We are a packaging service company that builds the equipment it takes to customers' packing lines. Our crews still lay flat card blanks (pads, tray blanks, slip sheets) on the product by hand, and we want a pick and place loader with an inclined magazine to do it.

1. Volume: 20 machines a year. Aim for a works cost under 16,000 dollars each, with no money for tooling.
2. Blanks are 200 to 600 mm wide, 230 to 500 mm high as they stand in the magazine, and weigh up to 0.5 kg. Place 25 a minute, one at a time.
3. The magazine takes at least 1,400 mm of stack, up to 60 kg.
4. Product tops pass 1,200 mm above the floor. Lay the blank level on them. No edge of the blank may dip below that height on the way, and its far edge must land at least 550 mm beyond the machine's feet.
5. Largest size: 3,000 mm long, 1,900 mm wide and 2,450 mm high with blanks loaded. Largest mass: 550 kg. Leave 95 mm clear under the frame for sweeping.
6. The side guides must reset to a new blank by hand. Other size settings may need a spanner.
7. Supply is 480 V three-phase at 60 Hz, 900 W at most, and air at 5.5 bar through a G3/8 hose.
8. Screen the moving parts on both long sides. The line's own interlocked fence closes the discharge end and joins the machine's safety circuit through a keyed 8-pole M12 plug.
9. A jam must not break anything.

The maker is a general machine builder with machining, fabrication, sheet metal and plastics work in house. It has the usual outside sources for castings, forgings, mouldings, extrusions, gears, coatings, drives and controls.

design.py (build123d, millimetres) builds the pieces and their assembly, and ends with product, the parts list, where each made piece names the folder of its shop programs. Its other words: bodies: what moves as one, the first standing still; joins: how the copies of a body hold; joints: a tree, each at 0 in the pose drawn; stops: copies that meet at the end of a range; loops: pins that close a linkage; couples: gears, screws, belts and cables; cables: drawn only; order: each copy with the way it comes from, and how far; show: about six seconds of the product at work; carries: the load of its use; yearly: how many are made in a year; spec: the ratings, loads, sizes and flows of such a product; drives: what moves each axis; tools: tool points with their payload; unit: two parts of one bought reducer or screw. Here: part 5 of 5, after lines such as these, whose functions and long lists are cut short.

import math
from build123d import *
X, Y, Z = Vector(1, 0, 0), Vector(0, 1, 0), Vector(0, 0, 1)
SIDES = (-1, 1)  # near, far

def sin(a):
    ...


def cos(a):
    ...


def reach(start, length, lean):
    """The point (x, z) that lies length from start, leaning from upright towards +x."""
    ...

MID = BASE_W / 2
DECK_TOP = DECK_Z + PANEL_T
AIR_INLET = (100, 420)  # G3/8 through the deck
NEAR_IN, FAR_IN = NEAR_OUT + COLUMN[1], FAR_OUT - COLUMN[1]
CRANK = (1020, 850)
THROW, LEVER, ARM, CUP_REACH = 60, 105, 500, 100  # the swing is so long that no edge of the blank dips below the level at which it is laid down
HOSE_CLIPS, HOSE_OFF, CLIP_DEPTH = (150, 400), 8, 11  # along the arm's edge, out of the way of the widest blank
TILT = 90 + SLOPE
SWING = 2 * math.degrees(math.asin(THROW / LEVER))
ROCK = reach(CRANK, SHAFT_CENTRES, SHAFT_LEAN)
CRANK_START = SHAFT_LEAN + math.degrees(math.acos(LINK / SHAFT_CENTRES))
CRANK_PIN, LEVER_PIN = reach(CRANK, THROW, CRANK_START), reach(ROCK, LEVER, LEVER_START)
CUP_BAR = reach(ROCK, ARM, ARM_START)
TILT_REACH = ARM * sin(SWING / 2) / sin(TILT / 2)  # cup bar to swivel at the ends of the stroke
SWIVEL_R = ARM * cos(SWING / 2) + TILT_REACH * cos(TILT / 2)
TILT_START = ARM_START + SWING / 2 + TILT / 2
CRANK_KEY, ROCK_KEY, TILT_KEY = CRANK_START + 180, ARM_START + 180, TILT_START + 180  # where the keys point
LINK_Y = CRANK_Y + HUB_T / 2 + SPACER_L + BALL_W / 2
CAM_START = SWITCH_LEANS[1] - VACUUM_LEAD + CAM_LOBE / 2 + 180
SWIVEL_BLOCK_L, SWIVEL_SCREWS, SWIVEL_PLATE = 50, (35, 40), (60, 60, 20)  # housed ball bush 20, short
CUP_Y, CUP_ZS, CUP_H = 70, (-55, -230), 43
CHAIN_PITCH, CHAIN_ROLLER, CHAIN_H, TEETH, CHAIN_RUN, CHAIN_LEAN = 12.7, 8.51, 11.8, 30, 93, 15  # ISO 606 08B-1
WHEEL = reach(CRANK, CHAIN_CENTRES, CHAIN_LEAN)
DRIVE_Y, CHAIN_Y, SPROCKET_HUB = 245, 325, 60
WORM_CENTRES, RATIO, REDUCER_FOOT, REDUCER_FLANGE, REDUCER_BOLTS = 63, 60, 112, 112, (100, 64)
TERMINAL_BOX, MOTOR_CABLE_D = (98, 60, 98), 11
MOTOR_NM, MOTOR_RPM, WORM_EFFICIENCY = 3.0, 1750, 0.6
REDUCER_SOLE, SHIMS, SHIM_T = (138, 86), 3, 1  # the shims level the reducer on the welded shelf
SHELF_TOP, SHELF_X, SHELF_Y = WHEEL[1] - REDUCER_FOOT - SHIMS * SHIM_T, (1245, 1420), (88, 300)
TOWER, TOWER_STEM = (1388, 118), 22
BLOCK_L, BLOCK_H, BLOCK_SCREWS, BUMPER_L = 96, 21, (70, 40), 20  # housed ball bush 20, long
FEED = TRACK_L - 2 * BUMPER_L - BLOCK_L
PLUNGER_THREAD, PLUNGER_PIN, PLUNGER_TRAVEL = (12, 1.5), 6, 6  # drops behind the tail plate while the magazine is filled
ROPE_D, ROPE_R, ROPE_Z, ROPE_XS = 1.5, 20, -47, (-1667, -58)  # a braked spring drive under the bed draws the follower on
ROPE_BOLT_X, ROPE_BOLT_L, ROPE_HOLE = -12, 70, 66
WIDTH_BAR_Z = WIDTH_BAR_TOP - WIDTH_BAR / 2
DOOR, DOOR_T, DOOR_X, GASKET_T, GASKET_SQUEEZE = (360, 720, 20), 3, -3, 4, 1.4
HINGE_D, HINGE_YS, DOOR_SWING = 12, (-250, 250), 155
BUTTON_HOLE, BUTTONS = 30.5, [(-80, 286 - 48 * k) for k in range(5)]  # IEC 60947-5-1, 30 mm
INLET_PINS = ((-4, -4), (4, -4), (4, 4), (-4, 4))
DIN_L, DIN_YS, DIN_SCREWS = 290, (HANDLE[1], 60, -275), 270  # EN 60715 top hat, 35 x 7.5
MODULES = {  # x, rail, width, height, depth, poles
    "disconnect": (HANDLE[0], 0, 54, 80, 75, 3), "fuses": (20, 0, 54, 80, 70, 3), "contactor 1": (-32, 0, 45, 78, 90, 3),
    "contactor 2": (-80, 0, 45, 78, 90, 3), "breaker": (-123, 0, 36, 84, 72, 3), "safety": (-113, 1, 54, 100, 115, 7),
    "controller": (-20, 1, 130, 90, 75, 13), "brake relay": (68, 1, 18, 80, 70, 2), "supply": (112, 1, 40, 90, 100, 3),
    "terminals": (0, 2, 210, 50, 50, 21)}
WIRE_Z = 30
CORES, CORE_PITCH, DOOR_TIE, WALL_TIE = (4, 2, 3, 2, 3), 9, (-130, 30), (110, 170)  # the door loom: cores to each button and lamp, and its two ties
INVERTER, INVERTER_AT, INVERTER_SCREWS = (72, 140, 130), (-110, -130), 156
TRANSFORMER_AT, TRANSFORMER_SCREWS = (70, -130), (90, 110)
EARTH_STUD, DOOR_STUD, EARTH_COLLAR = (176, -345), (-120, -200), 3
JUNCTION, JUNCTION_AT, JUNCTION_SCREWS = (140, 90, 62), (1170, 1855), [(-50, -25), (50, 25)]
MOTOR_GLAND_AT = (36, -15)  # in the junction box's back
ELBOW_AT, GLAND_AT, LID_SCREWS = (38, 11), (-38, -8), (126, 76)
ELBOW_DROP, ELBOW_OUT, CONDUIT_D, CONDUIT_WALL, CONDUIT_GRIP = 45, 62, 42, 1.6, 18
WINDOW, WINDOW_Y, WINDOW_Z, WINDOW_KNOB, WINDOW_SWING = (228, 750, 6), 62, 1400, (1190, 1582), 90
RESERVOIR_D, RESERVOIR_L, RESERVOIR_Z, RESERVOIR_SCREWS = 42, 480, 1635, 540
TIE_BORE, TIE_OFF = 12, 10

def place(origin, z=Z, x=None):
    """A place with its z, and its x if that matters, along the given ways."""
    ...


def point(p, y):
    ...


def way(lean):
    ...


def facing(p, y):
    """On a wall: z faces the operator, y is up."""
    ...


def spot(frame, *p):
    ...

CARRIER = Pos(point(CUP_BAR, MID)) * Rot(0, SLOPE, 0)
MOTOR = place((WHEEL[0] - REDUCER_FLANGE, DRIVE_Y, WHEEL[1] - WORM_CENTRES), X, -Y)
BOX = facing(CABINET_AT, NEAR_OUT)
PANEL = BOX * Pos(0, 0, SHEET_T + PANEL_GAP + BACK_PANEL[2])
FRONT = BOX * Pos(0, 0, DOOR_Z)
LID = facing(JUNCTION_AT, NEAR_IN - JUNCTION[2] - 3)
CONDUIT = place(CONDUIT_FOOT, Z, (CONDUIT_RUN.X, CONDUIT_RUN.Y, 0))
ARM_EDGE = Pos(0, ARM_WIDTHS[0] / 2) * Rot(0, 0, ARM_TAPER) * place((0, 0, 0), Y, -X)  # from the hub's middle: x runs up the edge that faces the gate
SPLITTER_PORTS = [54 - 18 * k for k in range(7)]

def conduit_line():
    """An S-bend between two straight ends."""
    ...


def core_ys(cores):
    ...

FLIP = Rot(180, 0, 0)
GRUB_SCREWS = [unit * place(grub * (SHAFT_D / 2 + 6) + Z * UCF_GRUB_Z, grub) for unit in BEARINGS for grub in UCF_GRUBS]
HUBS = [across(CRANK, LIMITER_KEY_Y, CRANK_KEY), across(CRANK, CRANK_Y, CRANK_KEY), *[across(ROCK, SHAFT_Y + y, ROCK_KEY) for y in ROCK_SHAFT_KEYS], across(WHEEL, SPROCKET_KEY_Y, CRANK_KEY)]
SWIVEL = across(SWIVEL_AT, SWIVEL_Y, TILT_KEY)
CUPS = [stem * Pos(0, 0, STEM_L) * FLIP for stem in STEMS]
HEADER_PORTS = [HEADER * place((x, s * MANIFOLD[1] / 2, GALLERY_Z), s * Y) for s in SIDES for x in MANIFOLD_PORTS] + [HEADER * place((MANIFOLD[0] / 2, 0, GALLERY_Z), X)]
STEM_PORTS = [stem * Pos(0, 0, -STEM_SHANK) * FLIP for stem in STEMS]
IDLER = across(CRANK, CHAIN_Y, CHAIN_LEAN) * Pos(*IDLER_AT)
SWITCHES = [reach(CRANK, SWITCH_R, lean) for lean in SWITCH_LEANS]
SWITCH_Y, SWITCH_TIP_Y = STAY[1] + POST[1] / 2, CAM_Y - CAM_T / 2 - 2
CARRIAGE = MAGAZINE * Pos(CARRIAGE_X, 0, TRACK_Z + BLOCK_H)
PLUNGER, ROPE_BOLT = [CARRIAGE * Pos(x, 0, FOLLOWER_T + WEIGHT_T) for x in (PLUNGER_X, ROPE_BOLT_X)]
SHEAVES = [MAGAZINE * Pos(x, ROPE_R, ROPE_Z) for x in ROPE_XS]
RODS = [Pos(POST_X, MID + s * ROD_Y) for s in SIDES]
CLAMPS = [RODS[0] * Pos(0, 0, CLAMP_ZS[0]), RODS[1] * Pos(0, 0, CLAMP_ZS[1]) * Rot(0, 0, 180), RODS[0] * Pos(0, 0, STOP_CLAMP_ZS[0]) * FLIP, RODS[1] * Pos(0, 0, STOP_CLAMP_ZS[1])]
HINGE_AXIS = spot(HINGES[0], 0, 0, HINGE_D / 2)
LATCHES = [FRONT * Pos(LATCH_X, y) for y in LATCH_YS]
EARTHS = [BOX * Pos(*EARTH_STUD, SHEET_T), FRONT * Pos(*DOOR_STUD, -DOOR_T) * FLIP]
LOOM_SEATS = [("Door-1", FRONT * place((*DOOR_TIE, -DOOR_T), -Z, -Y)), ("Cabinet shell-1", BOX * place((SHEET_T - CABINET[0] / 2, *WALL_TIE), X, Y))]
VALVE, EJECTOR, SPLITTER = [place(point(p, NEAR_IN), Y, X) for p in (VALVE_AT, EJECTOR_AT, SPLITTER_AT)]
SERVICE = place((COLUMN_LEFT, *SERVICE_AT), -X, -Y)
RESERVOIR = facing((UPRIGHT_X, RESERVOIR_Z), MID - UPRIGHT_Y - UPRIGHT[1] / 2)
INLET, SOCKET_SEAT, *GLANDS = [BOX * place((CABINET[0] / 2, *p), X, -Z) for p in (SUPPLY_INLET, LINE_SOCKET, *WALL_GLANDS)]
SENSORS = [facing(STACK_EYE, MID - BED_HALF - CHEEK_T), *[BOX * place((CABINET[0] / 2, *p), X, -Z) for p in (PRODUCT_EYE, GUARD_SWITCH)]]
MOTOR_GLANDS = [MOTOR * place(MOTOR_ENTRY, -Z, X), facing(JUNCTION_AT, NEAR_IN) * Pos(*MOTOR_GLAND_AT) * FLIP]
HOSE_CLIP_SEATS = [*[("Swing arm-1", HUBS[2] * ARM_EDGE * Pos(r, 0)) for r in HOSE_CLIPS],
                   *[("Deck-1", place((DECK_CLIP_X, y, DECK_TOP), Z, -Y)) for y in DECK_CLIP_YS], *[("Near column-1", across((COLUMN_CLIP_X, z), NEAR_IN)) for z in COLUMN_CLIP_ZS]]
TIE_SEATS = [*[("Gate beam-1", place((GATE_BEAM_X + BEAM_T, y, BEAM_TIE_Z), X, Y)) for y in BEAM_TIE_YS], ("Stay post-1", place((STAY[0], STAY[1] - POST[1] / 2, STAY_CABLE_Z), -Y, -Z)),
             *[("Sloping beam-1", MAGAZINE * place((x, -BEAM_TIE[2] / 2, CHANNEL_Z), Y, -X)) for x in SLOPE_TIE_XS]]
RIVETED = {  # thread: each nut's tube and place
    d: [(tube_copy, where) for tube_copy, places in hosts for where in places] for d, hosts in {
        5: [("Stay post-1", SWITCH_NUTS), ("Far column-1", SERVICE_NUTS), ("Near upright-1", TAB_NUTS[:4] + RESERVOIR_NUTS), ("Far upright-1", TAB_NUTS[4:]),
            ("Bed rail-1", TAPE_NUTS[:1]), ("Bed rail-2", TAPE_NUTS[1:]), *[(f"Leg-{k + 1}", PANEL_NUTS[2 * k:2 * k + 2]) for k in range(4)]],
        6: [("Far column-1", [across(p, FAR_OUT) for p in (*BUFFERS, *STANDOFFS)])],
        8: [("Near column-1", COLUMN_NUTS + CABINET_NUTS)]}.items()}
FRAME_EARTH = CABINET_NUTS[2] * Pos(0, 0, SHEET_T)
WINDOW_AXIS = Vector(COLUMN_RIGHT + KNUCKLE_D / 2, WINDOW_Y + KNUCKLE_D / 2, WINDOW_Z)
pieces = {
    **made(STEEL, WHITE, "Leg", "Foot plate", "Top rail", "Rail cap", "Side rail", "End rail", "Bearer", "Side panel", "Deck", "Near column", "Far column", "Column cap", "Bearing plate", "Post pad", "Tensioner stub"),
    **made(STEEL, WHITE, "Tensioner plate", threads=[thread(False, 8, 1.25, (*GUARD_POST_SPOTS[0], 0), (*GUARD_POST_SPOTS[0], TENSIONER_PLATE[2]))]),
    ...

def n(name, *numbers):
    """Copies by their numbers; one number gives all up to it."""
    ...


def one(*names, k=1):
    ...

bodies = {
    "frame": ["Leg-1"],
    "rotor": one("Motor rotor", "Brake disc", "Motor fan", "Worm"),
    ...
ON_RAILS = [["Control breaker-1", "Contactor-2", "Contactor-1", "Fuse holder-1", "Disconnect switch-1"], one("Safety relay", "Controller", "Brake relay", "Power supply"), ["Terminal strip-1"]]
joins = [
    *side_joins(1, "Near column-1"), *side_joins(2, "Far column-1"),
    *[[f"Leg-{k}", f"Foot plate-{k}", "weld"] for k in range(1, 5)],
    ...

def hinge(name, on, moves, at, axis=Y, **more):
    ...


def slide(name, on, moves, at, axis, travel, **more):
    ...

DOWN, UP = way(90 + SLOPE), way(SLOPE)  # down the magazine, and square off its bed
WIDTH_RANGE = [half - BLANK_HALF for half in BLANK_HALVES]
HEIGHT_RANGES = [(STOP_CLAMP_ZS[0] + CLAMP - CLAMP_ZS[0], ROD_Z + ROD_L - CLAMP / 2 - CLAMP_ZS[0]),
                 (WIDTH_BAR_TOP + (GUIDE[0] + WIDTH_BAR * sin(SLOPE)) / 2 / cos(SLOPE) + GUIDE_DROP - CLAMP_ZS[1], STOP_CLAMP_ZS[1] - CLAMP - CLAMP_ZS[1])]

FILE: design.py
joints = [
    hinge("drive", "frame", "output", point(WHEEL, DRIVE_Y)),
    hinge("motor", "frame", "rotor", MOTOR.position, X),
    hinge("crank", "frame", "crank", point(CRANK, MID)),
    hinge("crank pin", "crank", "link", point(CRANK_PIN, LINK_Y)),
    hinge("swing", "frame", "arms", point(ROCK, MID), range=[0, SWING]),
    hinge("tilt", "arms", "carrier", point(CUP_BAR, MID), range=[-TILT - SWING, 0]),
    slide("swivel", "carrier", "swivel", spot(SWIVEL, 0, 0, -BLOCK_H), way(TILT_KEY), (0, TILT_REACH - SWIVEL_R + ARM)),
    hinge("idler", "frame", "idler", IDLER.position),
    slide("feed", "frame", "follower", CARRIAGE.position, -DOWN, (0, FEED), after={"park pin": PLUNGER_TRAVEL}, holds_by="load"),  # its weight and the rope press the follower on the stack
    slide("park pin", "follower", "park pin", PLUNGER.position, UP, (0, PLUNGER_TRAVEL), holds_by=one("Park pin", "Park plunger")),
    hinge("window", "frame", "window", WINDOW_AXIS, Z, range=[0, WINDOW_SWING], holds_by="hand"),
    *[slide(f"{side} width", "frame", f"{side} rod", spot(RODS[k], 0, 0, WIDTH_BAR_Z), SIDES[k] * Y, WIDTH_RANGE, holds_by=[f"Clamping lever-{k + 1}", "Width bar-1"]) for k, side in enumerate(("near", "far"))],
    *[slide(f"{side} height", f"{side} rod", f"{side} guide", CLAMPS[k].position, Z, HEIGHT_RANGES[k], holds_by=one("Wing screw", "Guide rod", k=k + 1)) for k, side in enumerate(("near", "far"))],
    *[hinge(name, "frame", name, LATCHES[k].position, holds_by=one("Latch finger", "Latch post", k=k + 1)) for k, name in enumerate(("lower latch", "upper latch"))],
    hinge("door", "frame", "door", HINGE_AXIS, -Z, range=[0, DOOR_SWING], after={"lower latch": 90, "upper latch": 90}, holds_by="hand"),
]
stops = [{"joint": joint, "at": at, "between": [a, b]} for joint, at, a, b in (
    ("door", DOOR_SWING, "Door-1", "Cabinet shell-1"), ("feed", 0, "Ball bush-1", "Track bumper-3"), ("feed", FEED, "Ball bush-1", "Track bumper-1"),
    ("window", 0, "Guard magnet-1", "Guard switch-1"), ("window", WINDOW_SWING, "Guard window-1", "Window stop-1"),
    ("park pin", 0, "Park pin-1", "Park plunger-1"), ("park pin", PLUNGER_TRAVEL, "Park pin-1", "Park plunger-1"),
    ("near width", WIDTH_RANGE[1], "Rod foot-1", "Stop screw-1"), ("near width", WIDTH_RANGE[0], "Rod foot-1", "Stop screw-3"),
    ("far width", WIDTH_RANGE[1], "Rod foot-2", "Stop screw-2"), ("far width", WIDTH_RANGE[0], "Rod foot-2", "Stop screw-4"),
    ("near height", HEIGHT_RANGES[0][0], "Guide clamp-1", "Guide clamp-3"), ("near height", HEIGHT_RANGES[0][1], "Guide clamp-1", "Rod washer-1"),
    ("far height", HEIGHT_RANGES[1][0], "Side guide-2", "Width bar-1"), ("far height", HEIGHT_RANGES[1][1], "Guide clamp-2", "Guide clamp-4"))]


def put(copies, side=None, travel=60, **more):
    return {"put": [copies] if isinstance(copies, str) else copies, **({"from": list(side), "travel": travel} if side is not None else {}), **more}


def group(name, *steps):
    return {"group": name, "steps": list(steps)}


def path(*moves):
    return [list(move) for move in moves]


def guide_steps(k, out):
    pair = (2 * k - 1, 2 * k)
    clamps = [put(f"Guide clamp-{k + 2}", Z, 400), put(f"@guide {k}", Z, 400)]
    return [put(f"Rod foot-{k}", out, 420), put(f"Clamping lever-{k}", -X), put(f"Guide rod-{k}", Z), put(f"Rod screw-{k}", -X),
            group(f"guide {k}", put(f"Guide clamp-{k}"), put(f"Guide hanger-{k}", -Z), put(n("Hanger screw", *pair), -Z), put(f"Side guide-{k}", -out), put(n("Guide screw", *pair), -out), put(n("Guide nut", *pair), out, 20)),
            *(clamps if k == 1 else clamps[::-1]), put(n("Wing screw", k, k + 2), -X), put(f"Rod washer-{k}", Z), put(f"Rod bolt-{k}", Z)]


def rivet_steps(*hosts):
    return [put(f"Rivet nut M{d}-{k}", Plane(where).z_dir, 30) for d, nuts in RIVETED.items() for k, (host, where) in enumerate(nuts, 1) if host in hosts]


def clip_steps(name, seats):
    return [put(f"{name}-{k}", Plane(seat).z_dir, 50) for k, (_, seat) in enumerate(seats, 1)]


def bearing(k):
    return one("Bearing housing", "Bearing outer ring", "Bearing inner ring", k=k)


SWING_FRAME = [*n("Swing arm", 2), *n("Bush", 2), *one("Cup bar", "Near journal", "Far journal")]
# Set screws, bearing and motor bolts, guard posts, steady pins and the tilt gear's screws go in with threadlocker, which no join names
order = [
    # the frame is welded in a jig, and painted
    put("Leg-1"), put("Side rail-1", X), put("Leg-2", X), put([*n("End rail", 2), "Bearer-1"], Y), put(n("Leg", 3, 4), Y), put("Side rail-2", Y),
    put(n("Foot plate", 4), -Z), put("Deck-1", Z, 400), put("Tie bar-1", -X), put(n("Top rail", 2), Z), put(n("Rail cap", 1, 3), -X), put(n("Rail cap", 2, 4), X), put("Tie bar-2", Z, 100),
    put(one("Near column", "Far column", "Stay post"), Z, 450), put(n("Column cap", 2), Z), put("Stay tie-1", -X), put("Bearing plate-1", Y), put("Bearing plate-2", -Y),
    put("Roller bracket-1", -Y), put("Drive web-1", Y), put("Drive shelf-1", Z), put("Shelf gusset-1", Y, 160), put(n("Gate beam", 2), -X), put("Rear beam-1", Z, 110),
    put(n("Post pad", 2), Z), put(n("Far rail", 2), X), put("Tensioner stub-1", Y), put("Tensioner plate-1", Y), put(n("Foot nut", 4), -Z), put(n("Levelling foot", 4), -Z, 80), put("Tube plug-1", Z),
    *rivet_steps(*one("Near column", "Far column", "Stay post"), *n("Leg", 4)), put([*n("Column screw", 2), *n("Blanking screw", 5), "Rating plate-1"], -Y), put("Blanking screw-6", -X),
    put("Side panel-1", -Y), put("Side panel-2", Y), put(n("Side panel screw", 4), -Y), put(n("Side panel screw", 5, 6, 7, 8), Y),
    # gearmotor and bearings
    group("reducer", put([*one("Reducer case", "Output shaft", "Worm wheel", "Worm"), *n("Wheel bearing", 2), *n("Worm bearing", 2)]), put("Output seal-1", Y), put("Input seal-1", -X)),
    *[put(shim, X, 160) for shim in n("Reducer shim", SHIMS)], put("@reducer", Z, 200), put(n("Reducer washer", 4), -Z), put(n("Reducer bolt", 4), -Z),
    put([*one("Motor housing", "Motor stator", "Motor rotor", "Brake magnet", "Brake disc", "Motor fan", "Motor cowl"), *n("Motor bearing", 2)], path=path(-X * 42, -Z * 230, X * 600)),
    put(n("Motor bolt", 2), path=path(X * 22, Y * 120, X * 600)), put(n("Motor bolt", 3, 4), path=path(X * 22, -Y * 35, Z * 300)), put("Motor gland-1", -X, 20),
    *[put(bearing(k), Y if k % 2 else -Y) for k in range(1, 5)],
    put(n("Bearing bolt", 1, 2, 3, 4, 9, 10, 11, 12), Y), put(n("Bearing bolt", 5, 6, 7, 8, 13, 14, 15, 16), -Y),
    put("Guard post-1", path=path(Y * 150, X * 500)), put("Chain guard back-1", Y), put(n("Guard stud", 2), Y), put(n("Cam standoff", 3, 4), -Y, 40), put(n("Standoff nut", 2), Y),
    put("Key-6", way(CRANK_KEY), 8), put("Sprocket-1", Y), put("Hub screw-6", way(CRANK_KEY), 20),
    # shafts, with the arms and the cup bar between the columns
    group("switches", put("Switch plate-1"), put(n("Proximity switch", 2), -Y), put(n("Switch nut", 2), -Y), put(n("Switch nut", 3, 4), Y), put(n("Cam standoff", 2), Y)),
    put("@switches", Y), put(n("Switch plate screw", 2), Y), put("Torque limiter-1", Y), put("Timing cam-1", Y), put("Cam guard-1", Y), put("Limiter guard-1", path=path(-Y * 40, X * 500)),
    put("Crankshaft-1", Y, 1300), put("Key-1", way(CRANK_KEY), 8, aside={"Torque limiter-1": [0, 60, 0], "Limiter guard-1": [0, -55, 0]}),
    put("Hub screw-1", way(CRANK_KEY), 30, aside={"Limiter guard-1": [0, -55, 0]}), put(n("Cam guard screw", 3, 4), -Y, 40),
    put("Cam screw-1", way(CAM_START), 14, aside={"Cam guard-1": [0, 60, 0]}), put(n("Cam guard screw", 2), Y),
    *[group(f"arm {k}", put(f"Swing arm-{k}"), put(f"Bush-{k}", side)) for k, side in ((1, Y), (2, -Y))],
    group("swing frame", put("Cup bar-1"), put("Near journal-1", -Y), put("Far journal-1", Y), put("@arm 1", -Y), put("@arm 2", Y)),
    put("@swing frame", X, 500), put("Rock shaft-1", Y, 1300), put(n("Key", 3, 4), way(ROCK_KEY), 30, aside={copy: [0, 30, 0] for copy in SWING_FRAME}),
    put(n("Hub screw", 3, 4), way(ROCK_KEY), 30), *[put(f"Bearing grub screw-{k}", Plane(grub).z_dir, 20) for k, grub in enumerate(GRUB_SCREWS, 1)],
    # crank, lever and link
    put("Crank guard back-1", Y), put("Key-2", way(CRANK_KEY), 30), put("Key-5", way(ROCK_KEY), 30), put(one("Crank", "Rock lever"), Y), put("Hub screw-2", way(CRANK_KEY), 30), put("Hub screw-5", way(ROCK_KEY), 30),
    group("link", put("Link rod-1"), put("Lock nut right-1", -way(CRANK_START)), put("Lock nut left-1", way(CRANK_START)),
          put(one("Rod end right", "Rod end ball right"), -way(CRANK_START)), put(one("Rod end left", "Rod end ball left"), way(CRANK_START))),
    put(n("Pin spacer", 2), Y), put("@link", Y), put(n("Pin washer", 2), Y), put(n("Pin bolt", 2), Y), put([*n("Buffer", 2), *n("Standoff", 2)], Y),
    # tilt gear and cups
    put("Tilt key-1", way(TILT_KEY), 30), put("Tilt arm-1", Y, 40), put("Tilt washer-1", Y), put("Carrier washer-7", Y), put("Tilt screw-1", Y),
    put("Tilt rod-1", way(TILT_START)), put(n("Tilt rod screw", 2), way(TILT_KEY + 90)),
    group("swivel", put("Swivel plate-1"), put("Bush-3", Y), put("Swivel bush-1", -Y), put(n("Swivel screw", 4), Y), put("Roller post-1", Y)),
    put("@swivel", way(TILT_START), 100), put("Pin washer-3", Y), put("Roller post bolt-1", Y),
    *[group(f"cups {k}", put(f"Cup rail-{k}"), put([*n("Cup stem", 2 * k - 1, 2 * k), f"Steady pin-{k}"], -DOWN), put(n("Stem nut", 2 * k - 1, 2 * k), DOWN), put(n("Hose fitting", 2 * k - 1, 2 * k), DOWN),
            *[put(one("Cup fitting", "Suction cup", k=cup), -DOWN) for cup in (2 * k - 1, 2 * k)]) for k in (1, 2)],
    put("@cups 1", -DOWN), put("@cups 2", -DOWN), put(n("Bar clamp", 2), DOWN), put(n("Carrier washer", 4), DOWN), put(n("Rail screw", 4), DOWN),
    group("manifold", put("Manifold-1"), put(n("Hose fitting", 5, 6), -Y), put(n("Hose fitting", 7, 8), Y), put("Hose fitting-9", -UP)),
    put("@manifold", DOWN), put("Bar clamp-3", -DOWN), put(n("Carrier washer", 5, 6), -DOWN), put(n("Manifold screw", 2), -DOWN),
    # chain and tensioner
    put("Tensioner nut-1", -Y, 30), put("Tensioner washer-1", Y, 30), put("Tensioner spacer-1", Y, 30), put(one("Chain tensioner", "Tensioner ring"), Y, 30), put("Tensioner screw-1", Y), put("Chain-1", in_place="opened"),
    # magazine
    group("magazine", put("Sloping beam-1"), put(n("Beam tie", 2), Y), put("Sloping beam-2", Y), put(n("Beam rib", 2), -Y), put(n("Beam rib", 3, 4), Y), put(n("Tie bolt", 4), -Y), put(n("Tie bolt", 5, 6, 7, 8), Y),
          put(one("Saddle", "Tail cheek", "Nose cheek"), -Y), put(one("Saddle", "Tail cheek", "Nose cheek", k=2), Y), put("Feed shelf-1", UP), put(n("Bed rail", 2), UP),
          put("Bed end-1", -DOWN), put("Bed end-2", DOWN), put("Nose plate-1", X), put("Cross beam-1", -Z), put("Post-1", -Y), put("Post-2", Y), put(n("Post foot", 2), -Z), put(n("Post cap", 2), Z),
          *rivet_steps(*n("Bed rail", 2)), put(n("Slide tape", 2), UP, 400), put(n("Tape washer", 2), UP), put(n("Tape screw", 2), UP)),
    put("@magazine", -X, 900), put(n("Large washer", 4), Z), put(n("Post bolt", 4), Z), put(n("Nose washer", 2), X, 30), put(n("Nose bolt", 2), X, 30),
    put(one("Feed drive", "Feed sheave"), UP, 150), put(n("Feed drive screw", 2), -UP), put(one("Return bracket", "Return sheave"), DOWN), put("Return screw-1", -DOWN),
    group("track", put("Follower-1"), put(n("Follower gusset", 2), UP), put(n("Ball bush", 2), -UP), put("Follower weight-1", -DOWN, 120), put(n("Carriage screw", 8), UP),
          put("Rope bolt-1", UP, 80), put(one("Park plunger", "Park pin"), UP),
          put(n("Track bar", 2), -DOWN, 150), put(n("Track bumper", 2), -DOWN), put(n("Track bumper", 3, 4), DOWN), put(n("Track shim", 2), -DOWN)),
    put("@track", path=path(UP * 80, -DOWN * 400, Z * 700)), put("Bottom tab-1", DOWN, 20), put(n("Track bolt", 2), -DOWN), put(n("Track bolt", 3, 4), DOWN, 30),
    put(n("Rope stop", 2), in_place="threaded"),
    put(one("Near upright", "Far upright"), -X), put(n("Upright sleeve", 5), -X), put([*n("Upright bolt", 4), "Upright lever-1"], -X, 80), put(n("Upright washer", 5), X, 25), put(n("Upright nut", 5), X, 25),
    *rivet_steps(*one("Near upright", "Far upright")), put(one("Lower tab", "Upper tab"), Y, 30), put(one("Lower tab", "Upper tab", k=2), -Y, 30), put(n("Tab screw", 4), Y, 30), put(n("Tab screw", 5, 6, 7, 8), -Y, 30),
    put(n("Gate finger", 4), DOWN, 20), put(n("Finger washer", 8), DOWN, 20), put(n("Finger screw", 8), DOWN, 20),
    put("Width bar-1", -Y, 1450), put(n("Stop screw", 3, 4), Z, 30), *guide_steps(1, -Y), *guide_steps(2, Y), put(n("Bar spacer", 2), -X), put(n("Large washer", 5, 6), Z), put([*n("Stop screw", 2), *n("Width bar bolt", 2)], Z),
    # air and sensors
    put(one("Solenoid valve", "Vacuum ejector", "Sensor splitter"), Y), put(n("Unit screw", 6), Y), put("Photo sensor-1", -Y), put(n("Unit screw", 7, 8), -Y),
    put("Air service unit-1", -X), put(n("Service screw", 2), -X),
    put("Air reservoir-1", path=path(-Y * 10, -X * 100, Z * 800)), put(n("Reservoir screw", 2), -Y), put("Air inlet-1", Z), put("Inlet nut-1", -Z),
    *clip_steps("Hose clip", HOSE_CLIP_SEATS), *clip_steps("Cable tie", TIE_SEATS),
    group("junction", put("Junction box-1"), put("Motor gland-2", Y), put("Motor gland nut-1", -Y), put("Tower grommet-1", -Z)), put("@junction", -Y), put(n("Junction screw", 2), -Y, 80),
    group("lid", put("Junction lid-1"), put(one("Conduit elbow", "Cable gland"), -Y), put(["Conduit nut-2", "Gland nut-1"], Y)), put("@lid", -Y), put(n("Lid screw", 4), -Y),
    put(one("Signal tower", "Red lens", "White lens"), Z), put("Tower nut-1", -Z),
    # guards
    group("chain guard", put("Chain guard-1"), put(n("Clinch nut", 2), -Y)),
    put("@chain guard", path=path(Y * 45, way(CHAIN_LEAN) * 110, X * 800)), put(n("Large washer", 7, 8), Y), put(n("Chain guard screw", 2), Y), put("Slot cover-1", path=path(Y * 10, -way(CHAIN_LEAN) * 40, X * 800)), put(n("Slot cover screw", 2), Y),
    put("Crank guard-1", Y, 90), put(n("Crank guard screw", 2), Y), put("Far pane-1", X, 800), put(n("Window washer", 7)[1:], Y), put(n("Window screw", 7)[1:], Y),
    group("window", put("Guard window-1"), put(one("Fixed leaf", "Moving leaf"), Y), put([*n("Moving leaf screw", 6), "Knob screw-1", "Window washer-1"], Y, 20),
          put(["Window knob-1", "Guard magnet-1", *n("Leaf washer", 6)], -Y), put(n("Leaf nut", 6), -Y), put("Window screw-1", Y)),
    put("Window stop-1", X), put("@window", X, 400), put(n("Fixed leaf screw", 6), X),
    # cabinet
    group("cabinet", put("Cabinet shell-1"), put([*n("Panel stud", 4), "Earth stud-1"], -Y), put("Cabinet roof-1", Z), put("Cabinet floor-1", -Z), put(n("Hinge pin", 2), -Y),
          put(n("Latch post", 2), -Y), put(n("Hinge ring", 2), Z, 30), put("Door gasket-1", path=path(-Y * 15, -X * 40, -Y * 40)),
          put(one("Conduit hub", "Roof vent"), Z), put(one("Conduit nut", "Vent nut"), -Z), put([*one("Supply inlet", "Line socket", "Guard switch"), "Photo sensor-2", *n("Sensor gland", 2)], X),
          put(n("Unit screw", 9, 10, 11, 12), X), put(["Supply nut-1", *n("Wall nut", 3), *n("Unit nut", 4)], path=path(-X * 100, -Z * 15, -Y * 300)), put("Loom tie-2", path=path(X * 100, -Y * 300))),
    put("@cabinet", -Y), put("Frame earth lug-1", -Y), put(n("Cabinet washer", 4), -Y), put(n("Cabinet bolt", 4), -Y), put("Conduit-1", -Y, 300), put("Earth lug-1", -Y), put("Earth washer-1", -Y), put("Earth nut-1", -Y),
    group("panel", put("Back panel-1"), put([*n("DIN rail", 3), "Inverter-1", "Transformer-1"], -Y), put(n("Panel screw", 12), -Y, 140), *[put(module, X, 320) for row in ON_RAILS for module in row]),
    put("@panel", -Y, 300), put(n("Panel nut", 4), -Y),
    group("door", put("Door-1"), put(n("Hinge socket", 2), -X), put(["Earth stud-2", "Loom tie-1"], Y), put("Earth lug-2", Y), put("Earth washer-2", Y), put("Earth nut-2", Y),
          put(one("Emergency stop", "Reset button", "Start button", "Fault lamp", "Mode selector"), Y), put(n("Button ring", 5), -Y), put("Stop mushroom-1", -Y),
          put([*one("Disconnect handle", "Legend plate"), *n("Door bung", 2)], -Y), put(n("Handle screw", 2), Y)),
    put("@door", Z, 40, turn={"at": list(HINGE_AXIS), "axis": [0, 0, -1], "angle": 90}), put(n("Latch finger", 2), -Y), put(n("Latch screw", 2), -Y),
]


def lead(d, finish, start, *rest, body="frame"):
    """A cable from one port to another. A port is a place whose z points out of it; between them stand points, (body, point), or places that it passes along their z."""
    stations = [s if isinstance(s, tuple) and isinstance(s[0], str) else (body, s) for s in (start, *rest)]
    points = [s.position if isinstance(s, Location) else Vector(s) for _, s in stations]
    ways = [Plane(s).z_dir if isinstance(s, Location) else ((points[k] - points[k - 1]).normalized() + (points[k + 1] - points[k]).normalized()).normalized() for k, (_, s) in enumerate(stations)]
    return {"d": d, "finish": finish, "through": [[on, list(p), list(w)] for (on, _), p, w in zip(stations, points, [*ways[:-1], -ways[-1]])]}


def clipped(seats):
    return [seat * place((0, 0, HOSE_OFF), X) for _, seat in seats]


def tied(seats, k):
    """The way of one of three leads through the cable ties."""
    return [seat * place((0, *reach((0, TIE_OFF), 3, 120 * k)), X) for _, seat in seats]


def round_sheave(k, *leans):
    return [SHEAVES[k] * place(reach((0, 0), ROPE_R, lean), (cos(lean), -sin(lean), 0)) for lean in leans]


def terminal(name, pole, side):
    """The wire entry of a pole, on the top (1) or underside (-1) of a unit in the cabinet."""
    if name in MODULES:
        x, rail, w, h, _, poles = MODULES[name]
        x, y = x + (pole - (poles + 1) / 2) * w / poles, DIN_YS[rail]
    else:
        (x, y), h = (INVERTER_AT, INVERTER[1]) if name == "inverter" else (TRANSFORMER_AT, 96)
        x += (pole - 2) * 24
    return PANEL * place((x, y + side * (h / 2 - 4), WIRE_Z), side * Y)


def wire(finish, a, b, *via, d=5):
    """A cable with all cores of one circuit on the back panel; without points it arches over from one unit to the next."""
    a, b = [terminal(*end) if isinstance(end, tuple) else end for end in (a, b)]
    arch = [(a.position + b.position) / 2 + Plane(a).z_dir * 30] if Plane(a).z_dir.dot(Plane(b).z_dir) > 0.9 else []
    return lead(d, finish, a, *([spot(PANEL, *p) for p in via] or arch), b)


def inlet_pin(k):
    return INLET * Pos(*INLET_PINS[k], -7) * FLIP


def socket(k):
    return SPLITTER * Pos(0, SPLITTER_PORTS[k], 34)


def through_wall(k, end, *via):
    """From a sensor on the cabinet's right wall through its gland."""
    gland = GLANDS[k]
    return lead(5, BLACK, SENSORS[k + 1] * place((0, -39, 11), -Y), gland * place((0, 20, 50), -Y), *[gland * Pos(0, 0, z) * FLIP for z in (26, -10)], *[spot(PANEL, *p) for p in via], terminal(*end))


def to_junction(finish, pole, s):
    """From the terminal strip up the cabinet's side and through the black conduit; s is its side in the bundle."""
    line = conduit_line()
    inside = [spot(PANEL, *p) for p in ((5 - 55 * (s > 0), -337 - 8 * s, 45), (125, -337 - 8 * s, 65), (169 + 6 * s, -278, 75), (171 + 6 * s, -200, 75), (171 + 6 * s, 150, 100), (169 + 6 * s, 230, 110))]
    conduit = [spot(CONDUIT, *p) + X * 5 * s for p in (-Z * 50, -Z * 20, *[line @ (k / 6) for k in range(7)])]
    elbow = [spot(LID, ELBOW_AT[0] + 5 * s, ELBOW_AT[1], z) for z in (ELBOW_OUT - 27, 10, -20)]
    return lead(5, finish, terminal("terminals", pole, -1), *inside, *conduit, *elbow, LID * place((12, ELBOW_AT[1] + 10 * s, -48), X))


def button_wire(k, j):
    """One core from a button or lamp, with a slack loop at the hinges."""
    x, y = BUTTONS[k][0], BUTTONS[k][1] + core_ys(CORES[k])[j]
    core = sum(CORES[:k]) + j
    end = terminal("safety", core + 1, 1) if k < 2 else terminal("controller", core - 5, 1)
    seat = reach((0, TIE_OFF), *((1.9, 90 * core) if core < 4 else (4.4, 36 * core)))
    on_door, on_wall = [tie * place((0, *seat), X) for _, tie in LOOM_SEATS]
    return lead(2.5, BLUE, ("door", FRONT * Pos(x, y, -DOOR_T - 46) * FLIP), ("door", spot(FRONT, x - 30, y - 12, -72)), ("door", on_door), ("door", on_door.position + Vector(18, 15, -90)),
                on_wall.position + Vector(55, -35, -220), on_wall.position + Vector(8, 0, -130), on_wall, end.position + Z * 72 - Y * 60, end)


def on_arm(r):
    return "arms", HUBS[2] * ARM_EDGE * place((r, 0, HOSE_OFF), X)


BLACK, BLUE, RED, EARTH, HOSE, SLATE = "black rubber", "blue plastic", "red plastic", "#8fb31d plastic", "#33352f plastic", "#857a68 plastic"

# Rails
#   480 V three-phase, 2 A: supply inlet > disconnect 25 A > fuses 6 A > contactors 1 and 2, 9 A > inverter 2.3 A
#   120 V, 2 A: fuses > control breaker > transformer 250 VA > power supply
#   24 V, 5 A: power supply > controller, safety relay, contactor coils, brake 0.9 A, valve 0.13 A, sensors and lamps 0.4 A
# Loads and inputs
#   motor 1.3 A: inverter > terminals > black conduit > junction box > motor cable, with a gland at each end
#   inverter run and speed: controller; 24 V and 0 V for the field: power supply > terminals
#   earth: supply inlet > terminals > cabinet stud > frame bolt; door stud; motor, by its cable
#   brake: safe output 2 > brake relay, whose coil the controller works > terminals > the same way
#   valve: safe output 3 and the controller > terminals > black conduit > junction box > grey conduit > splitter; signal tower: controller > junction box
#   home, vacuum timing, low stack and vacuum switches: splitter > both conduits > terminals > controller; product sensor: wall gland > controller
#   safety relay, two channels each: emergency stop (four cores of the door loom), guard switch (wall gland), and the fence and stops of the line that closes the discharge end (line socket)
#   safe output 1 holds both contactors; reset: safety relay; start with its lamp (three cores), selector (three) and fault lamp: controller, by the door loom
cables = [
    lead(18, SLATE, LID * Pos(*GLAND_AT, 20), (1060, 0, 1812), (950, 5, 1735), (865, 15, 1610), (812, 105, 1490), SPLITTER * place((-41, -40, 26), -X)),
    lead(MOTOR_CABLE_D, BLACK, *[MOTOR_GLANDS[0] * Pos(0, 0, z) for z in (-9, 24)], place((1018, 278, 1811), (0, 5, -3)), place((1056, 311, 1792), X), place((1140, 305, 1792), X),
         place((1202, 252, 1815), (1, -4, 3)), *[MOTOR_GLANDS[1] * Pos(0, 0, z) * FLIP for z in (26, -24)], LID * place((15, MOTOR_GLAND_AT[1], -18), -X), LID * Pos(-6, MOTOR_GLAND_AT[1], -38)),
    lead(5, BLACK, facing(JUNCTION_AT, NEAR_IN) * place((45, 3 - JUNCTION[1] / 2, 32), -Y), (1260, 125, 1780), (1350, 130, 1795), Pos(*TOWER, SHELF_TOP - TOWER_STEM + 2) * FLIP),
    lead(5, BLACK, socket(6), (925, 215, 1510), (925, 180, 1555), VALVE * place((-59, 0, 11), -X)),
    lead(5, BLACK, socket(5), (950, 215, 1445), (968, 180, 1418), EJECTOR * place((-27, 0, 11), -X)),
    lead(5, BLACK, socket(2), (920, 232, 1390), (900, 205, 1275), *tied(TIE_SEATS[:4], 2), (886, 660, 1200), (850, 665, 1186), (760, 655, 1235), *[seat * place((0, 0, TIE_OFF), X) for _, seat in TIE_SEATS[5:]],
         (5, 650, 1385), (-2, 640, 1280), (-2, 610, 1250), SENSORS[0] * place((0, -39, 11), -Y)),
    *[lead(5, BLACK, socket(k), (928 + 6 * k, 214 + 8 * k, 1340 + 12 * k), (908 + 6 * k, 205 + 6 * k, 1272), *tied(TIE_SEATS[:4], k), (900 + 6 * k, 690, 1170), *tied(TIE_SEATS[4:5], k), (935 - 8 * k, 690, p[1] + 30), facing(p, SWITCH_TIP_Y - 43))
      for k, p in enumerate(SWITCHES)],
    lead(ROPE_D, "bright steel", *round_sheave(1, 90, 135, 180), *[("follower", ROPE_BOLT * place((x, 0, -ROPE_HOLE), -X)) for x in (9, -9)], *round_sheave(0, 180, 225, 270, 315, 0), *round_sheave(1, 0, 45),
         SHEAVES[1] * place((ROPE_R, 1, 0), Y)),
    # in the cabinet
    through_wall(0, ("controller", 9, -1), (160, -45, 40), (130, -36, 62), (50, -32, 55)),
    through_wall(1, ("safety", 5, -1), (165, 150, 22), (165, 60, 40), (150, -5, 85), (60, -22, 90), (-70, -22, 85), (-105, -18, 50)),
    wire(BLUE, SOCKET_SEAT * Pos(0, 0, -6) * FLIP, ("safety", 4, -1), (165, -100, 45), (145, -60, 90), (60, -34, 100), (-70, -34, 95), (-113, -25, 55)),
    *[wire(BLACK, inlet_pin(k), ("disconnect", k + 1, 1), (95 + 14 * k, 328 - 4 * k, 40), d=3) for k in range(3)],
    wire(EARTH, inlet_pin(3), ("terminals", 1, 1), (100, 345, 55), (-60, 335, 80), (-175, 290, 70), (-180, 220, 65), (-180, -170, 60), (-160, -222, 45), (-110, -228, 32), d=3),
    wire(BLACK, ("disconnect", 2, -1), ("fuses", 2, -1)), wire(BLACK, ("fuses", 2, 1), ("contactor 1", 2, 1)), wire(BLACK, ("contactor 1", 2, -1), ("contactor 2", 2, -1)),
    wire(BLACK, ("contactor 2", 2, 1), ("inverter", 1, 1), (-125, 310, 45), (-170, 260, 40), (-170, 20, 40), (-140, -25, 30)),
    wire(BLACK, ("fuses", 3, 1), ("breaker", 2, 1), (10, 305, 60), (-95, 298, 62)), wire(BLACK, ("breaker", 2, -1), ("transformer", 1, 1), (-155, 130, 25), (-152, 5, 16), (-110, -32, 12), (0, -35, 14)),
    wire(RED, ("transformer", 3, 1), ("supply", 2, -1)), wire(BLUE, ("supply", 2, 1), ("controller", 13, 1)), wire(BLUE, ("controller", 1, -1), ("safety", 2, -1)),
    wire(BLUE, ("safety", 7, 1), ("contactor 2", 1, -1)), wire(BLUE, ("contactor 2", 3, -1), ("contactor 1", 3, -1), (-41, 155, 45)),
    wire(BLUE, ("controller", 11, -1), ("brake relay", 1, -1)), wire(BLUE, ("brake relay", 1, 1), ("terminals", 20, 1), (105, 145, 50), (152, 100, 40), (152, -180, 40)),
    wire(BLUE, ("safety", 6, -1), ("brake relay", 2, -1), (-95, -14, 50), (-60, -14, 72), (40, -14, 72), (70, -12, 48)),
    wire(BLUE, ("safety", 3, -1), ("terminals", 7, 1), (-118, -30, 45), (-70, -48, 50), (-48, -100, 40)),
    wire(BLUE, ("controller", 5, -1), ("terminals", 8, 1)), wire(BLACK, ("inverter", 3, -1), ("terminals", 2, 1)),
    wire(BLUE, ("controller", 3, -1), ("inverter", 3, 1)), wire(BLUE, ("supply", 3, -1), ("terminals", 18, 1), (143, -60, 28), (143, -185, 28), (95, -222, 30)),
    lead(3, EARTH, FRAME_EARTH * place((0, -8, 2), -Y), spot(BOX, 0, -330, 6), spot(BOX, 150, -369, 7), EARTHS[0] * place((0, -7, EARTH_COLLAR + 2), -Y)),
    to_junction(BLACK, 2, 1), to_junction(BLUE, 8, -1),
    wire(EARTH, ("terminals", 21, -1), EARTHS[0] * place((-7, 0, EARTH_COLLAR + 2), -X), (125, -345, 20), d=3),
    lead(3, EARTH, ("door", EARTHS[1] * place((-7, 0, EARTH_COLLAR + 2), -X)), ("door", spot(FRONT, -145, -215, -25)), spot(PANEL, -140, -300, 140), spot(PANEL, -110, -335, 55), terminal("terminals", 1, -1)),
    *[button_wire(k, j) for k, cores in enumerate(CORES) for j in range(cores)],
    # air: inlet > service unit > reservoir > valve > ejector > manifold > cups; the reservoir's hoses hang slack for every width of the gate
    lead(18, "#5d523a rubber", Pos(*AIR_INLET, DECK_TOP + 33), (100, 420, 600), (68, 425, 830), (84, 422, 950), (68, 360, 1015), (46, 298, 950), (24, 297, 830), (62, 300, 600), (130, 330, 350), (220, 440, 285), (320, 620, 278), (540, 1040, 276), (600, 1150, 282), (660, 1270, 320),
         (700, 1315, 490), SERVICE * Pos(-26, 0, 63)),
    lead(8, HOSE, SERVICE * place((57, 0, 28), X), (835, 1170, 470), (838, 1130, 320), *clipped(HOSE_CLIP_SEATS[2:5]), (860, 215, 310), *clipped(HOSE_CLIP_SEATS[5:]), (856, 200, 1160), (848, 320, 1140), (848, 405, 1230), RESERVOIR * place((0, -RESERVOIR_L / 2 - 12, RESERVOIR_D / 2 + 2), -Y)),
    lead(8, HOSE, RESERVOIR * place((0, RESERVOIR_L / 2 + 12, RESERVOIR_D / 2 + 2), Y), (855, 370, 1935), (870, 315, 1860), (885, 270, 1730), (950, 195, 1695), (1015, 168, 1675), VALVE * place((0, -45, 11), -Y)),
    lead(8, HOSE, VALVE * place((0, 45, 11), Y), EJECTOR * place((0, -52, 11), -Y)),

    lead(8, HOSE, EJECTOR * place((0, 52, 11), Y), (995, 230, 1285), (935, 330, 1235), ("arms", (940, 368, 1255)), *map(on_arm, (120, *HOSE_CLIPS)), ("arms", HUBS[2] * ARM_EDGE * place((455, 25, 30), (1, 2, 1))), ("carrier", spot(CARRIER, -50, -215, 5)),
         ("carrier", spot(CARRIER, 15, -130, -60)), ("carrier", spot(CARRIER, 40, -45, -100)), ("carrier", HEADER_PORTS[4] * Pos(0, 0, 18))),
    *[lead(8, HOSE, HEADER_PORTS[2 * k + j] * Pos(0, 0, 18), *[spot(CARRIER, x, s * y, z) for x, y, z in loop], STEM_PORTS[2 * k + 1 - j] * Pos(0, 0, 18), body="carrier")
      for k, s in enumerate(SIDES) for j, loop in enumerate((((42, 150, -25), (75, 115, -190)), ((65, 110, -8), (112, 112, -35), (95, 74, -55))))],
]

product = {
    "name": "Pick-and-place loader with inclined magazine",
    "yearly": 20,
    "pieces": pieces,
    "bodies": bodies,
    "joins": joins,
    "joints": joints,
    "stops": stops,
    "loops": [{"between": ["link", "arms"], "at": list(point(LEVER_PIN, LINK_Y)), "axis": list(Y)},
              {"between": ["swivel", "frame"], "at": list(spot(SWIVEL, 0, 0, SWIVEL_PLATE[2] / 2)), "axis": list(Y)}],
    "couples": [{"follows": "motor", "drive": "drive", "ratio": RATIO, "between": ["Worm-1", "Worm wheel-1"], "unit": True},
                {"follows": "crank", "drive": "drive", "between": ["Torque limiter-1", "Sprocket-1"], "belt": "Chain-1"},
                {"follows": "idler", "drive": "drive", "between": ["Chain tensioner-1", "Sprocket-1"], "belt": "Chain-1", "crossed": True}],
    "drives": [{"joint": "drive", "by": ["Motor stator-1", "Motor rotor-1"], "rated": MOTOR_NM * RATIO * WORM_EFFICIENCY, "peak": 1.5 * MOTOR_NM * RATIO * WORM_EFFICIENCY, "speed": 6 * MOTOR_RPM / RATIO, "brake": True}],
    "tools": [{"on": "Cup bar-1", "at": list(spot(CARRIER, -CUP_REACH, 0, sum(CUP_ZS) / 2)), "payload_kg": 0.5}],
    "carries": [{"on": n("Bed rail", 2), "newtons": 600}],  # a full stack
    "cables": cables,
    "order": order,
    "show": [{"move": {"park pin": PLUNGER_TRAVEL, "feed": 900, "near width": 40, "far width": 40, "near height": -60, "far height": 35}, "seconds": 1},
             {"move": {"park pin": 0, "feed": 0, "near width": 0, "far width": 0, "near height": 0, "far height": 0}, "seconds": 1.2},
             {"move": {"drive": -720}, "seconds": 4.1, "steady": True}],  # this way round, the tensioner lies on the chain's slack side
    "spec": {"grams": 440000, "volts": 480, "watts": 900,
             "loads": [{"joint": "swing", "newton_metres": 60}, {"joint": "tilt", "newton_metres": 10}, {"in": "Air reservoir-1", "bar": 5.5}],
             "flows": [{"of": "air", "bar": 0.6, "in": list(spot(a, 0, 0, 2)), "out": list(spot(b, 0, 0, 2)), "bore": 5}  # a vacuum, 0.6 bar below ambient
                       for a, b in ((CUPS[0], STEM_PORTS[0]), (HEADER_PORTS[0], HEADER_PORTS[4]))]},
}
